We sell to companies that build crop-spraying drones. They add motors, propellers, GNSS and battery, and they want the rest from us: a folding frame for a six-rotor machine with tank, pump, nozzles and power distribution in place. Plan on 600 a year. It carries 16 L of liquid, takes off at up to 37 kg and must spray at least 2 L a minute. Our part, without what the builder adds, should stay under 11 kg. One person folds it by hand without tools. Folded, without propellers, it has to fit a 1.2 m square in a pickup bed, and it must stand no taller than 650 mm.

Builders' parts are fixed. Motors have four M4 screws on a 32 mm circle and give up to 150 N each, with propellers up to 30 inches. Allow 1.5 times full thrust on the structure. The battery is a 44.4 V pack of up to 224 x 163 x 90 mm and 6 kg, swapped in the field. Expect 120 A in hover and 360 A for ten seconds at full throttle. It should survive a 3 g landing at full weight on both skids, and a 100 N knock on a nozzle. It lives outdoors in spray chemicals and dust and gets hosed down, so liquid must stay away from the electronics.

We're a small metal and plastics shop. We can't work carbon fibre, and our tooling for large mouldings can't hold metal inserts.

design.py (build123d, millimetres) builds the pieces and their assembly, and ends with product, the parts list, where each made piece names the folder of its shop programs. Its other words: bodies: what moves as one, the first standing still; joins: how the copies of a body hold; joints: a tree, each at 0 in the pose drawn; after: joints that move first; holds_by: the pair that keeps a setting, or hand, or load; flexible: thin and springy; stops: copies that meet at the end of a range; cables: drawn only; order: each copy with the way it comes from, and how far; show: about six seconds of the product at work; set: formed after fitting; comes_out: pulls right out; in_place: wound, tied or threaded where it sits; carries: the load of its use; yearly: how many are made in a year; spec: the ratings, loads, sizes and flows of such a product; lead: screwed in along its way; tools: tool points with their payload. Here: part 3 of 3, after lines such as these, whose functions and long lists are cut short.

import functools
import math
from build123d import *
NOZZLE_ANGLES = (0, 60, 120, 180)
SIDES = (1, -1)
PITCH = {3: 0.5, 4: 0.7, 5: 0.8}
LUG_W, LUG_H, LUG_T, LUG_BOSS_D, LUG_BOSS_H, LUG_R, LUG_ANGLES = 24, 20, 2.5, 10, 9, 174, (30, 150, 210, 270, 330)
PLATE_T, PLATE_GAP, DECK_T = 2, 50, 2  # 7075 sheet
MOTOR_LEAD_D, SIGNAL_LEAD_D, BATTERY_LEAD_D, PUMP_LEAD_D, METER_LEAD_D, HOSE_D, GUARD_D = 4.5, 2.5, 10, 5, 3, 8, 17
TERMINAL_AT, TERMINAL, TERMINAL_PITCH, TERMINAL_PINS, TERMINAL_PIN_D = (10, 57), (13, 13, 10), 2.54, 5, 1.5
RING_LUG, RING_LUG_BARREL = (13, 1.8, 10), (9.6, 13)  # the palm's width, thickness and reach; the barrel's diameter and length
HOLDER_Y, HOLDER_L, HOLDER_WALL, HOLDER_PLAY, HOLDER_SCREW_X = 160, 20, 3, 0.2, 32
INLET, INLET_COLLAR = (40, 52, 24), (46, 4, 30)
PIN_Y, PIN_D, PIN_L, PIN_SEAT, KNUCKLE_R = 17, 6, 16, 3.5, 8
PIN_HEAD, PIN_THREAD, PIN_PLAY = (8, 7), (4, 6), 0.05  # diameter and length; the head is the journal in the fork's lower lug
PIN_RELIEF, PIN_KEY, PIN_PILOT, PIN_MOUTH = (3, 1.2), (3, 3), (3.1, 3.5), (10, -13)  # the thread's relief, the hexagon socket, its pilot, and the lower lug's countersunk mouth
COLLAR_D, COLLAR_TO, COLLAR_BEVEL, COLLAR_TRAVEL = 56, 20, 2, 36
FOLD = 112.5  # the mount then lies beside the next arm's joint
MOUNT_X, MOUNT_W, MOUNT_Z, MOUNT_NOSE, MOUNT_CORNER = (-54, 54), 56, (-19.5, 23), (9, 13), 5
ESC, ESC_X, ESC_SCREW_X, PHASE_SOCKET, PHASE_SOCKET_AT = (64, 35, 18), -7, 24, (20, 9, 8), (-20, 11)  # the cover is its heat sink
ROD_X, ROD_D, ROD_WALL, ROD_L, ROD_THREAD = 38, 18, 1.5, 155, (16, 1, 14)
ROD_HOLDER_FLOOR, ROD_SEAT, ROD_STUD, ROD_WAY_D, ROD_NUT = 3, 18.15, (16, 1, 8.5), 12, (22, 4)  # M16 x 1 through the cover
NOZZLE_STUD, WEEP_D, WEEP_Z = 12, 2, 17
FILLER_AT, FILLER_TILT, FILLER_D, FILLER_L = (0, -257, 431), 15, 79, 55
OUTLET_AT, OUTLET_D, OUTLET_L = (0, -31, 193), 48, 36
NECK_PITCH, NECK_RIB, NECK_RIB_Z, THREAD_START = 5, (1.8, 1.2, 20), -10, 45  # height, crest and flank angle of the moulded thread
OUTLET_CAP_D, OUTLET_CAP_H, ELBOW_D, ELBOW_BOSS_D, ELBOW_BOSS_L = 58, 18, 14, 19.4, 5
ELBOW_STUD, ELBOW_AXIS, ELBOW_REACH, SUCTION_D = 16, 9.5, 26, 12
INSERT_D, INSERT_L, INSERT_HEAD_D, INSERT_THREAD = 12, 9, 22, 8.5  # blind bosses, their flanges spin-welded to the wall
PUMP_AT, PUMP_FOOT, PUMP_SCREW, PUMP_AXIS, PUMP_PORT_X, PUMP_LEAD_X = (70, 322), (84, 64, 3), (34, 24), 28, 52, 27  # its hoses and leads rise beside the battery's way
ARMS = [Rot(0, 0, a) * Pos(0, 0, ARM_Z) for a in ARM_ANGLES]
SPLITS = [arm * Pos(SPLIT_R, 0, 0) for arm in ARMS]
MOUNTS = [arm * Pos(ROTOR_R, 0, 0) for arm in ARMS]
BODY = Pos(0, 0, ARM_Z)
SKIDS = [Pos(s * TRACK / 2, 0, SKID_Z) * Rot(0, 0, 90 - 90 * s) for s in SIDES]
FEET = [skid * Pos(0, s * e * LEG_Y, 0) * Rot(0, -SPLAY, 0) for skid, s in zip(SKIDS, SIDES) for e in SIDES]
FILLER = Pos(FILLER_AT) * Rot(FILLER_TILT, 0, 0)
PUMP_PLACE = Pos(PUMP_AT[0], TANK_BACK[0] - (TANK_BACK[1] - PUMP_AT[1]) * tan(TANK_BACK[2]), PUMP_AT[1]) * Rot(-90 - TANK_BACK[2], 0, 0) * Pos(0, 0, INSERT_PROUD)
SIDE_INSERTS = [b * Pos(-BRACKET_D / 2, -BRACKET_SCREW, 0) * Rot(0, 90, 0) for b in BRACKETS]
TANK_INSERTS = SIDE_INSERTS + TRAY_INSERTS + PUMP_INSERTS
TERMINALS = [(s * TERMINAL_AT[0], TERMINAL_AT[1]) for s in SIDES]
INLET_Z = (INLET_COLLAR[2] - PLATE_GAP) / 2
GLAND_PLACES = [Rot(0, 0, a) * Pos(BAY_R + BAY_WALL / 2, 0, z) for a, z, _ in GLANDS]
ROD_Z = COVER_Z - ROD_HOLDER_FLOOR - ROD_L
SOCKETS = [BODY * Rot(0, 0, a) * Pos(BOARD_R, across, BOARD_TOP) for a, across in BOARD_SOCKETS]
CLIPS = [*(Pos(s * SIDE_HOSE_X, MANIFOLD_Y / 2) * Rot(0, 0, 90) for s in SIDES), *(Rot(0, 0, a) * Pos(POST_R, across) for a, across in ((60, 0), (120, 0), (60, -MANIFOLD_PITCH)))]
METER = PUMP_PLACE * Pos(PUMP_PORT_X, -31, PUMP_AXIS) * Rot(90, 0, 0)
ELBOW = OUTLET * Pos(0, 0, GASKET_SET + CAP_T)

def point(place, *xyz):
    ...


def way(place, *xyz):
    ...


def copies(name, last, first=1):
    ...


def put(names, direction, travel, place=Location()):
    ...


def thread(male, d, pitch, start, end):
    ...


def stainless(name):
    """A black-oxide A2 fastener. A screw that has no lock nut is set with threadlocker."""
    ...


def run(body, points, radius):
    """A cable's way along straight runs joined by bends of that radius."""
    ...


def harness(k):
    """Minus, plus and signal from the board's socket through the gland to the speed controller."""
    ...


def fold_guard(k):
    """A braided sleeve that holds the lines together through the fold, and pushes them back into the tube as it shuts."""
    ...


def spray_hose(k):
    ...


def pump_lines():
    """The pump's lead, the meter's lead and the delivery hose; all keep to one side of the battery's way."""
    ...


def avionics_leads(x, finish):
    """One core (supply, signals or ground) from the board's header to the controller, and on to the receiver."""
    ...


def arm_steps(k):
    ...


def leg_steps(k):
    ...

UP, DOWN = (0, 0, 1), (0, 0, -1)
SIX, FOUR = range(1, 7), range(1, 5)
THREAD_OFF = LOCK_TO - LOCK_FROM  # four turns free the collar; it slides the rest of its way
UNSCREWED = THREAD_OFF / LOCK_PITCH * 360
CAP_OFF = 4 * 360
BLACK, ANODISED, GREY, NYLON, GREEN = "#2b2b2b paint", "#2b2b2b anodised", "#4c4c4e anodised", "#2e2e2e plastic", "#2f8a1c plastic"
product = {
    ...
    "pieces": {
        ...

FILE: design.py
        # The pin is screwed in until the arm folds at 3 N m; high-strength threadlocker, put into the upper lug's thread and seat, keeps it there
        "Hinge pin": {"folder": "hinge_pin", "material": "stainless steel 420", "finish": "stainless steel",
                      "threads": [thread(True, PIN_THREAD[0], PITCH[4], [0, 0, -PIN_L - PIN_RELIEF[1]], [0, 0, -PIN_L - PIN_THREAD[1]])]},
        "Hinge washer": {"bought": "nylon thrust washer 6 x 14 x 1", "material": "PA6", "finish": "grey plastic", "grams": 0.15},
        "Hinge shim": {"bought": "shim ring 6 x 14 x 0.5", "material": "stainless steel 304", "finish": "stainless steel", "grams": 0.5},
        "Disc spring": {"bought": "disc spring DIN 2093 A 12.5, 600 N as fitted", "material": "stainless spring steel 301", "finish": "stainless steel", "grams": 0.5, "flexible": True},
        "Collar seal": {"bought": "ORING 44x1.5"},
        "Sleeve screw": stainless("ISO4762 M3x12"),
        "Controller screw": stainless("ISO7380 M3x8"),
        "Rod nut": {"bought": "thin nut M16 x 1, 22 across flats", "material": "stainless steel 304", "finish": "stainless steel", "grams": 7,
                    "threads": [thread(False, *ROD_STUD[:2], [0, 0, 0], [0, 0, ROD_NUT[1]])]},
        "Socket bolt": stainless("ISO4762 M4x60"),  # set at 1.5 N m
        "Tee washer": stainless("ISO7089 M4"),
        "Mount screw": stainless("ISO4026 M4x8"),
        "Pinch screw": stainless("ISO4762 M3x14"),
        "Cover screw": stainless("ISO7380 M3x8"),
        "Socket screw": stainless("ISO7380 M4x8"),
        "Leg bolt": stainless("ISO7380 M4x35"),
        "Leg nut": stainless("ISO10511 M4"),
        "Tee bolt": stainless("ISO7380 M4x35"),
        "Tee nut": stainless("ISO10511 M4"),
        "Bracket screw": stainless("ISO4762 M5x16"),
        "Plate screw": stainless("ISO7380 M5x8"),
        "Pump screw": stainless("ISO7380 M5x10"),
        "Spacer post": {"bought": "hexagon spacer M3 x 50, female both ends", "material": "aluminium 6061-T6", "finish": "aluminium", "grams": 3,
                        "threads": [thread(False, 3, 0.5, [0, 0, 0], [0, 0, 10]), thread(False, 3, 0.5, [0, 0, PLATE_GAP], [0, 0, PLATE_GAP - 10])]},
        "Board spacer": {"bought": "nylon spacer 3.2 x 6 x 6", "material": "PA6", "finish": "white plastic", "grams": 0.2},
        "Deck spacer": {"bought": "nylon spacer 3.2 x 6 x 2", "material": "PA6", "finish": "white plastic", "grams": 0.1},
        "Tank insert": {"bought": "blind spin-weld boss, flange 22, with a moulded-in brass M5 nut", "material": "HDPE", "finish": "#e4e4e4 plastic", "grams": 3.5,
                        "threads": [thread(False, 5, 0.8, [0, 0, 0], [0, 0, -INSERT_THREAD])]},
        "Board socket": {"bought": "XT60IPW board connector, right angle, 30 A lasting, 60 A peak", "material": "PA6", "finish": "#e8b416 plastic", "grams": 5},
        "Harness plug": {"bought": "XT60I cable plug with sheath", "material": "PA6", "finish": "#e8b416 plastic", "grams": 5},
        "Board terminal": {"bought": "25-pin board power terminal M6, tinned, 250 A lasting, 400 A peak", "material": "brass C360", "finish": "zinc steel", "grams": 12,
                           "threads": [thread(False, 6, 1, [0, 0, TERMINAL[2]], [0, 0, 0])]},
        "Battery lug": {"bought": "crimped ring lug M6 for 25 mm2, tinned, with heat-shrink sleeve", "material": "copper", "finish": "zinc steel", "grams": 8},
        "Speed controller": {"bought": "potted brushless speed controller IP67, 12S 50.4 V, limits at 60 A, with a sealed three-phase socket", "material": "aluminium 6061-T6", "finish": BLACK, "grams": 62,
                             "threads": [thread(False, 3, 0.5, [s * ESC_SCREW_X, 0, 0], [s * ESC_SCREW_X, 0, 7]) for s in SIDES]},
        "Controller header": {"bought": "JST XH 11-way header with its keyed plug", "material": "PA6", "finish": "white plastic", "grams": 2},
        "Controller tape": {"bought": "double-sided acrylic foam pad 40 x 62 x 1", "material": "foam", "finish": "grey rubber", "grams": 2},
        "Flight controller": {"bought": "spraying flight controller with IMU and barometer, 5 V 2 W, two supply inputs, current-limited sensor outputs", "material": "aluminium 6061-T6", "finish": BLACK, "grams": 70},
        "Receiver": {"bought": "2.4 GHz SBUS radio receiver, 5 V 0.4 W, self-adhesive", "material": "ABS", "finish": NYLON, "grams": 14},
        "Battery inlet": {"bought": "QS12 anti-spark battery connector with panel collar, 250 A lasting, 500 A peak", "material": "PA6", "finish": NYLON, "grams": 65},
        "Manifold": {"bought": "five-way push-in manifold for 8 mm hose", "material": "PBT-GF30", "finish": NYLON, "grams": 30},
        "Pump": {"bought": "brushless diaphragm pump with driver, 44 V 60 W, 4 L/min, 4 bar", "material": "PA6-GF30", "finish": NYLON, "grams": 330,
                 "threads": [thread(False, 12, 1.5, [PUMP_PORT_X, -31, PUMP_AXIS], [PUMP_PORT_X, -21, PUMP_AXIS])]},
        "Flow meter": {"bought": "Hall turbine flow meter 5 V, 0.3 to 6 L/min", "material": "acetal (POM)", "finish": NYLON, "grams": 25,
                       "threads": [thread(True, 12, 1.5, [0, 0, 0], [0, 0, -8])]},
        "Outlet elbow": {"bought": "push-in swivel bulkhead elbow M14 x 1.5 for 12 mm hose, with face seal", "material": "PP", "finish": "#e4e4e4 plastic", "grams": 5,
                         "threads": [thread(True, ELBOW_D, 1.5, [0, 0, 0], [0, 0, -ELBOW_STUD])]},
        "Strainer": {"bought": "suction strainer M14 x 1.5, 120 micron stainless mesh", "material": "PP", "finish": "white plastic", "grams": 5,
                     "threads": [thread(False, ELBOW_D, 1.5, [0, 0, 0], [0, 0, -9])]},
        "Vent valve": {"bought": "duckbill vent valve 6 mm", "material": "rubber FKM", "finish": "black rubber", "grams": 0.4},
        "Bay vent": {"bought": "self-adhesive vent 30 x 24, ePTFE membrane on a polyester backing, IP65, 15 L/min at 70 mbar", "material": "PET", "finish": "white plastic", "grams": 0.2},
        "Arm gland": {"bought": "split strain-relief gland for an 18 mm hole, two 4.5 mm leads and one of 2.5", "material": "rubber EPDM", "finish": "black rubber", "grams": 1.6},
        "Battery gland": {"bought": "split strain-relief gland for a 14 mm hole, one 10 mm lead", "material": "rubber EPDM", "finish": "black rubber", "grams": 0.8},
        "Pump gland": {"bought": "split strain-relief gland for an 18 mm hole, leads of 5 and 3 mm", "material": "rubber EPDM", "finish": "black rubber", "grams": 1.6},
        "GNSS gland": {"bought": "split strain-relief gland for a 14 mm hole, one 5 mm lead, shut with a rubber pin", "material": "rubber EPDM", "finish": "black rubber", "grams": 1},
        "Hose clip": {"bought": "self-adhesive clip for 8 mm hose", "material": "PA6", "finish": NYLON, "grams": 0.5},
        "Grommet": {"bought": "oblong rubber cable grommet 20 x 14 for a 2 mm panel", "material": "rubber EPDM", "finish": "black rubber", "grams": 1},
        "Hose grommet": {"bought": "oblong rubber grommet 36 x 13 for a 2 mm panel", "material": "rubber EPDM", "finish": "black rubber", "grams": 1},
        "Foam pad": {"bought": "self-adhesive EVA strip 120 x 20 x 4", "material": "foam", "finish": "#505050 rubber", "grams": 2},
        "Battery strap": {"bought": "hook-and-loop battery strap 20 x 750 mm", "material": "fabric", "finish": "#404040 rubber", "grams": 12},
        "Nozzle body": {"bought": "nozzle body with anti-drip valve, M16 x 1, 8 mm push-in", "material": "acetal (POM)", "finish": GREEN, "grams": 16,
                        "threads": [thread(True, ROD_THREAD[0], ROD_THREAD[1], [0, 0, 0], [0, 0, NOZZLE_STUD]), thread(True, 16, 1.5, [0, 0, -25], [0, 0, -34])]},
        "Nozzle cap": {"bought": "nozzle cap M16 x 1.5", "material": "acetal (POM)", "finish": GREEN, "grams": 5, "threads": [thread(False, 16, 1.5, [0, 0, 9], [0, 0, 0])]},
        "Nozzle tip": {"bought": "flat-fan spray tip 110-015 with strainer", "material": "acetal (POM)", "finish": GREEN, "grams": 1.5},
    },
    "bodies": {
        "frame": ["Bottom plate-1"],
        **{f"arm {n}": [*(f"{name}-{n}" for name in ("Outer hinge", "Arm tube", "Tube rivet", "Motor mount", "Mount screw", "Mount cover", "Speed controller")),
                        *(copy for name in ("Pinch screw", "Controller screw") for copy in copies(name, 2 * n, 2 * n - 1)), *copies("Cover screw", 4 * n, 4 * n - 3),
                        *(f"{name}-{n}" for name in ("Rod holder", "Rod nut", "Nozzle rod", "Nozzle body", "Nozzle cap", "Nozzle tip") if n in FOUR)] for n in SIX},
        **{f"collar {n}": [f"Lock collar-{n}", f"Collar seal-{n}"] for n in SIX},
        "cap": ["Filler cap-1", "Filler gasket-1", "Vent valve-1"],
    },
    "joins": [
        *([f"{a}-{n}", f"{b}-{n}", how] for n in SIX for a, b, how in (
            ("Arm root", "Inner hinge", "glue"), ("Arm tube", "Outer hinge", "glue"), ("Motor mount", "Arm tube", "clamp"), ("Root rivet", "Inner hinge", "stake"), ("Tube rivet", "Outer hinge", "stake"))),
        *(join for n in range(1, len(LUG_ANGLES) + 1) for join in ([f"Lug insert-{n}", f"Canopy lug-{n}", "press"], [f"Canopy lug-{n}", "Canopy-1", "glue"])),
        *([f"{a}-{n}", f"{b}-{n}", how] for n in FOUR for a, b, how in (("Nozzle rod", "Rod holder", "glue"), ("Leg socket", "Leg", "glue"), ("Skid tee", "Leg", "clamp"), ("Tank bracket", "Leg", "clamp"))),
        *([f"{a}-{n}", f"Skid-{(n + 1) // 2}", how] for n in FOUR for a, how in (("Skid tee", "clamp"), ("Skid sleeve", "press"))),
        *([name, "Tank-1", "weld"] for name in copies("Tank insert", len(TANK_INSERTS))),
        *([name, "Power board-1", "solder"] for name in [*copies("Board socket", len(SOCKETS)), *copies("Board terminal", 2), "Controller header-1"]),
        *([name, "Bottom plate-1", "glue"] for name in ["Bay wall-1", *copies("Hose clip", len(CLIPS))]),
        *([f"Harness plug-{n}", f"Board socket-{n}", "press"] for n in range(1, len(SOCKETS) + 1)),  # held by its sprung contacts
        ["Controller tape-1", "Power board-1", "glue"], ["Flight controller-1", "Controller tape-1", "glue"], ["Receiver-1", "Flight controller-1", "glue"],
        *([name, "Battery plate-1", "glue"] for name in copies("Foam pad", 2)),
        ["Bay vent-1", "Deck-1", "glue"], ["Vent valve-1", "Filler cap-1", "press"],
        ["Filler gasket-1", "Filler cap-1", "press"], ["Outlet gasket-1", "Outlet cap-1", "press"],  # sprung in behind the thread's lip
    ],
    "joints": [
        # All six arms fold together
        *({"name": f"fold {n}", "type": "hinge", "on": "frame", "moves": f"arm {n}", "at": point(p, 0, PIN_Y, 0), "axis": UP, "range": [0, FOLD],
           "after": {f"lock {n}.slide": COLLAR_TRAVEL, f"lock {n % 6 + 1}.slide": COLLAR_TRAVEL, f"fold {n % 6 + 1}": 90},
           "holds_by": [f"Hinge washer-{2 * n}", f"Outer hinge-{n}"]} for n, p in zip(SIX, SPLITS)),
        *({"name": f"lock {n}", "type": "turn-slide", "on": f"arm {n}", "moves": f"collar {n}", "at": point(p, 0, 0, 0), "axis": way(p, 1, 0, 0),
           "range": [0, COLLAR_TRAVEL], "holds_by": [f"Collar seal-{n}", f"Outer hinge-{n}"]} for n, p in zip(SIX, SPLITS)),
        {"name": "filler cap", "type": "screw", "on": "frame", "moves": "cap", "at": FILLER_AT, "axis": way(FILLER, *UP), "pitch": NECK_PITCH, "range": [0, CAP_OFF], "comes_out": True},
    ],
    "stops": [*({"joint": f"fold {n}", "at": angle, "between": [f"Outer hinge-{n}", f"Inner hinge-{n}"]} for n in SIX for angle in (0, FOLD)),
              *({"joint": f"lock {n}.slide", "at": x, "between": [f"Lock collar-{n}", f"{name}-{n}"]} for n in SIX for x, name in ((0, "Outer hinge"), (COLLAR_TRAVEL, "Tube rivet")))],

    # Rails and leads. The frame is bare, without motors, so it has no driven axis.
    #   44.4 V (12 cells, 50.4 V full), 120 A in hover, 360 A at full throttle: battery inlet -> two 25 mm2 leads with ring lugs -> terminals J1 of the power board,
    #     whose planes bear 180 A lasting and full throttle for 10 s.
    #   Motors 1 to 6, unfused as on any multirotor: board sockets J2 to J7 -> two 12 AWG leads (20 A, 60 A peak) and a signal lead in each arm
    #     -> potted speed controller on the mount's cover, which limits at 60 A -> its three-phase socket, for the builder's motor.
    #   Pump, 44.4 V 1.5 A behind fuse F1: board socket J8 -> three-core lead with its speed signal.
    #   Two rails of 5 V 1.5 A from converters U1 and U2 behind fuses F2 and F3: header J9 -> the flight controller's two inputs. Either carries all alone:
    #     controller 0.4 A and, from its current-limited outputs, receiver 0.08 A, flow meter 0.02 A and the builder's GNSS 0.25 A.
    #   Stop: the radio disarms the controller's outputs, and the controller is set to do so itself when the radio is lost on the ground;
    #     pulling the anti-spark plug cuts every rail.
    #   Every lead leaves the sealed bay through a gland that grips it, so no fold pulls on a plug.
    "cables": [
        *(line for k in range(len(ARMS)) for line in (*harness(k), fold_guard(k))),
        *(spray_hose(k) for k in range(len(NOZZLE_ANGLES))),
        *({"d": BATTERY_LEAD_D, "finish": finish, "through": run("frame", [point(BODY, x, HOLDER_Y - INLET[1] / 2, INLET_Z), point(BODY, x, y + RING_LUG[2] + RING_LUG_BARREL[1], INLET_Z)], 0)}
          for (x, y), finish in zip(TERMINALS, ("red rubber", "black rubber"))),
        *pump_lines(),
        *(line for x, finish in ((-3, "red rubber"), (0, "white plastic"), (3, "black rubber")) for line in avionics_leads(x, finish)),
        {"d": SUCTION_D, "finish": "clear", "through": run("frame", [point(ELBOW, 0, -ELBOW_REACH, ELBOW_AXIS), point(ELBOW, 0, -60, ELBOW_AXIS), point(PUMP_PLACE, PUMP_PORT_X, 130, PUMP_AXIS), point(PUMP_PLACE, PUMP_PORT_X, 31, PUMP_AXIS)], 40)},
    ],
    "order": [
        {"put": ["Bottom plate-1"]}, put(["Grommet-1", *copies("Hose grommet", 4)], UP, 10),
        put(copies("Leg socket", 4), DOWN, 20), put(copies("Socket screw", 8), UP, 15),
        put("Battery inlet-1", UP, 20), put("Plug holder-1", UP, 40), put(["Manifold-1", *copies("Hose clip", len(CLIPS))], DOWN, 20),
        put(copies("Fitting screw", 4), DOWN, 20), put(copies("Fitting nut", 4), UP, 10),
        put(copies("Spacer post", 6), UP, 10), put(copies("Post screw", 6), DOWN, 15), put(copies("Board spacer", 4), UP, 10),
        {"group": "board", "steps": [{"put": ["Power board-1"]}, put([*copies("Board socket", len(SOCKETS)), *copies("Board terminal", 2), "Controller header-1"], UP, 15),
                                     put("Controller tape-1", UP, 15), put("Flight controller-1", UP, 20), put("Receiver-1", UP, 15)]},
        put("@board", UP, 60), put(copies("Board screw", 4), UP, 25), put(copies("Board nut", 4), DOWN, 10),
        put("Bay wall-1", UP, 55),
        put(copies("Battery lug", 2), UP, 15), put(copies("Terminal screw", 2), UP, 15),
        *(put(name, (1, 0, 0), 8, p) for name, p in zip([*copies("Arm gland", 6), *copies("Battery gland", 2), "Pump gland-1", "GNSS gland-1"], GLAND_PLACES)),
        *(step for k in range(len(ARMS)) for step in (arm_steps(k), put(f"@arm {k + 1}", UP, 60), put(copies("Root screw", 4 * k + 4, 4 * k + 1), DOWN, 15))),
        *(put(f"Harness plug-{k + 1}", (1, 0, 0), 10, p) for k, p in enumerate(SOCKETS)),
        put(["Bay gasket-1", *copies("Leg post", 4)], UP, 20), put("Top plate-1", UP, 20), put(copies("Root screw", 48, 25), UP, 15), put(copies("Socket bolt", 8), UP, 65),
        put("Bay gasket-2", UP, 10), put(copies("Deck spacer", 6), UP, 10), put("Deck-1", UP, 15), put(copies("Deck screw", 6), UP, 15), put("Bay vent-1", UP, 10),
        {"group": "canopy", "steps": [{"put": ["Canopy-1"]}, put(copies("Canopy lug", len(LUG_ANGLES)), DOWN, 30), put(copies("Lug insert", len(LUG_ANGLES)), DOWN, 12)]},
        put("@canopy", UP, 70), put(copies("Canopy screw", len(LUG_ANGLES)), DOWN, 15),
        *(step for k in range(len(FEET)) for step in leg_steps(k)),
        put(copies("Skid", 2), (0, -1, 0), 380), put(["Skid sleeve-1", "Skid sleeve-4"], (0, -1, 0), 160), put(["Skid sleeve-2", "Skid sleeve-3"], (0, 1, 0), 160),
        {"group": "tank", "steps": [
            {"put": ["Tank-1"]}, *(put(f"Tank insert-{k + 1}", UP, 15, p) for k, p in enumerate(TANK_INSERTS)),
            {"group": "outlet", "steps": [{"put": ["Outlet cap-1"]}, put("Outlet gasket-1", UP, 20), put("Outlet elbow-1", DOWN, 20), put("Strainer-1", UP, 20)]},
            {**put("@outlet", DOWN, 62), "lead": NECK_PITCH, "at": OUTLET_AT},
            {"group": "tray", "steps": [{"put": ["Battery plate-1"]}, {"put": copies("Battery strap", 2), "in_place": "threaded"}, put(copies("Foam pad", 2), UP, 10)]},
            put("@tray", UP, 20), put(copies("Plate screw", 4), UP, 15),
            put("Pump-1", UP, 20, PUMP_PLACE), put(copies("Pump screw", 4), UP, 55, PUMP_PLACE), put("Flow meter-1", UP, 15, METER)]},
        put("@tank", (0, -1, 0), 450), *(put(f"Bracket screw-{k + 1}", UP, 30, p) for k, p in enumerate(SIDE_INSERTS)),
        {"group": "cap", "steps": [{"put": ["Filler cap-1"]}, put(["Filler gasket-1", "Vent valve-1"], DOWN, 25, FILLER)]},
        {**put("@cap", UP, 22, FILLER), "lead": NECK_PITCH, "at": FILLER_AT},
    ],
    "show": [
        {"move": {f"lock {n}.{part}": to for n in SIX for part, to in (("turn", UNSCREWED), ("slide", THREAD_OFF))}, "seconds": 0.8},
        {"move": {f"lock {n}.slide": COLLAR_TRAVEL for n in SIX}, "seconds": 0.3},
        {"move": {f"fold {n}": FOLD for n in SIX}, "seconds": 1.6},
        {"move": {"filler cap": CAP_OFF}, "seconds": 0.6},
        {"move": {"filler cap": 0}, "seconds": 0.6},
        {"move": {f"fold {n}": 0 for n in SIX}, "seconds": 1.6},
        {"move": {f"lock {n}.slide": THREAD_OFF for n in SIX}, "seconds": 0.3},
        {"move": {f"lock {n}.{part}": 0 for n in SIX for part in ("turn", "slide")}, "seconds": 0.8},
    ],
    "tools": [{"on": "Tank-1", "at": [0, -40, 320], "payload_kg": 16}],
    "carries": [{"on": ["Tank-1"], "newtons": 160}, {"on": ["Battery plate-1"], "newtons": 60}],
    "spec": {
        "grams": 8600,  # an estimate: 7.1 kg of frame and tank, 1.5 kg of pump, nozzles and avionics
        "size": [1758, None, 580], "volts": 44.4,
        "loads": [{"on": "Motor mount-1", "newtons": 225, "way": UP, "at": point(MOUNTS[0], 0, 0, MOUNT_Z[1])},  # 1.5 times a rotor's full thrust
                  {"on": "Nozzle rod-1", "newtons": 100, "way": [-1, 0, 0], "at": point(MOUNTS[0], ROD_X, 0, ROD_Z)},  # a knock on a nozzle
                  {"on": "Skid-1", "newtons": 540, "way": UP, "at": point(SKIDS[0], 0, 0, 0)}],  # one skid's half of 37 kg landing at 3 g
        "flows": [{"of": "water", "bar": 0.03, "in": point(FILLER, 0, 0, -20), "out": point(ELBOW, 0, 2 - ELBOW_REACH, ELBOW_AXIS), "bore": 6}],  # as far as the suction hose
    },
}
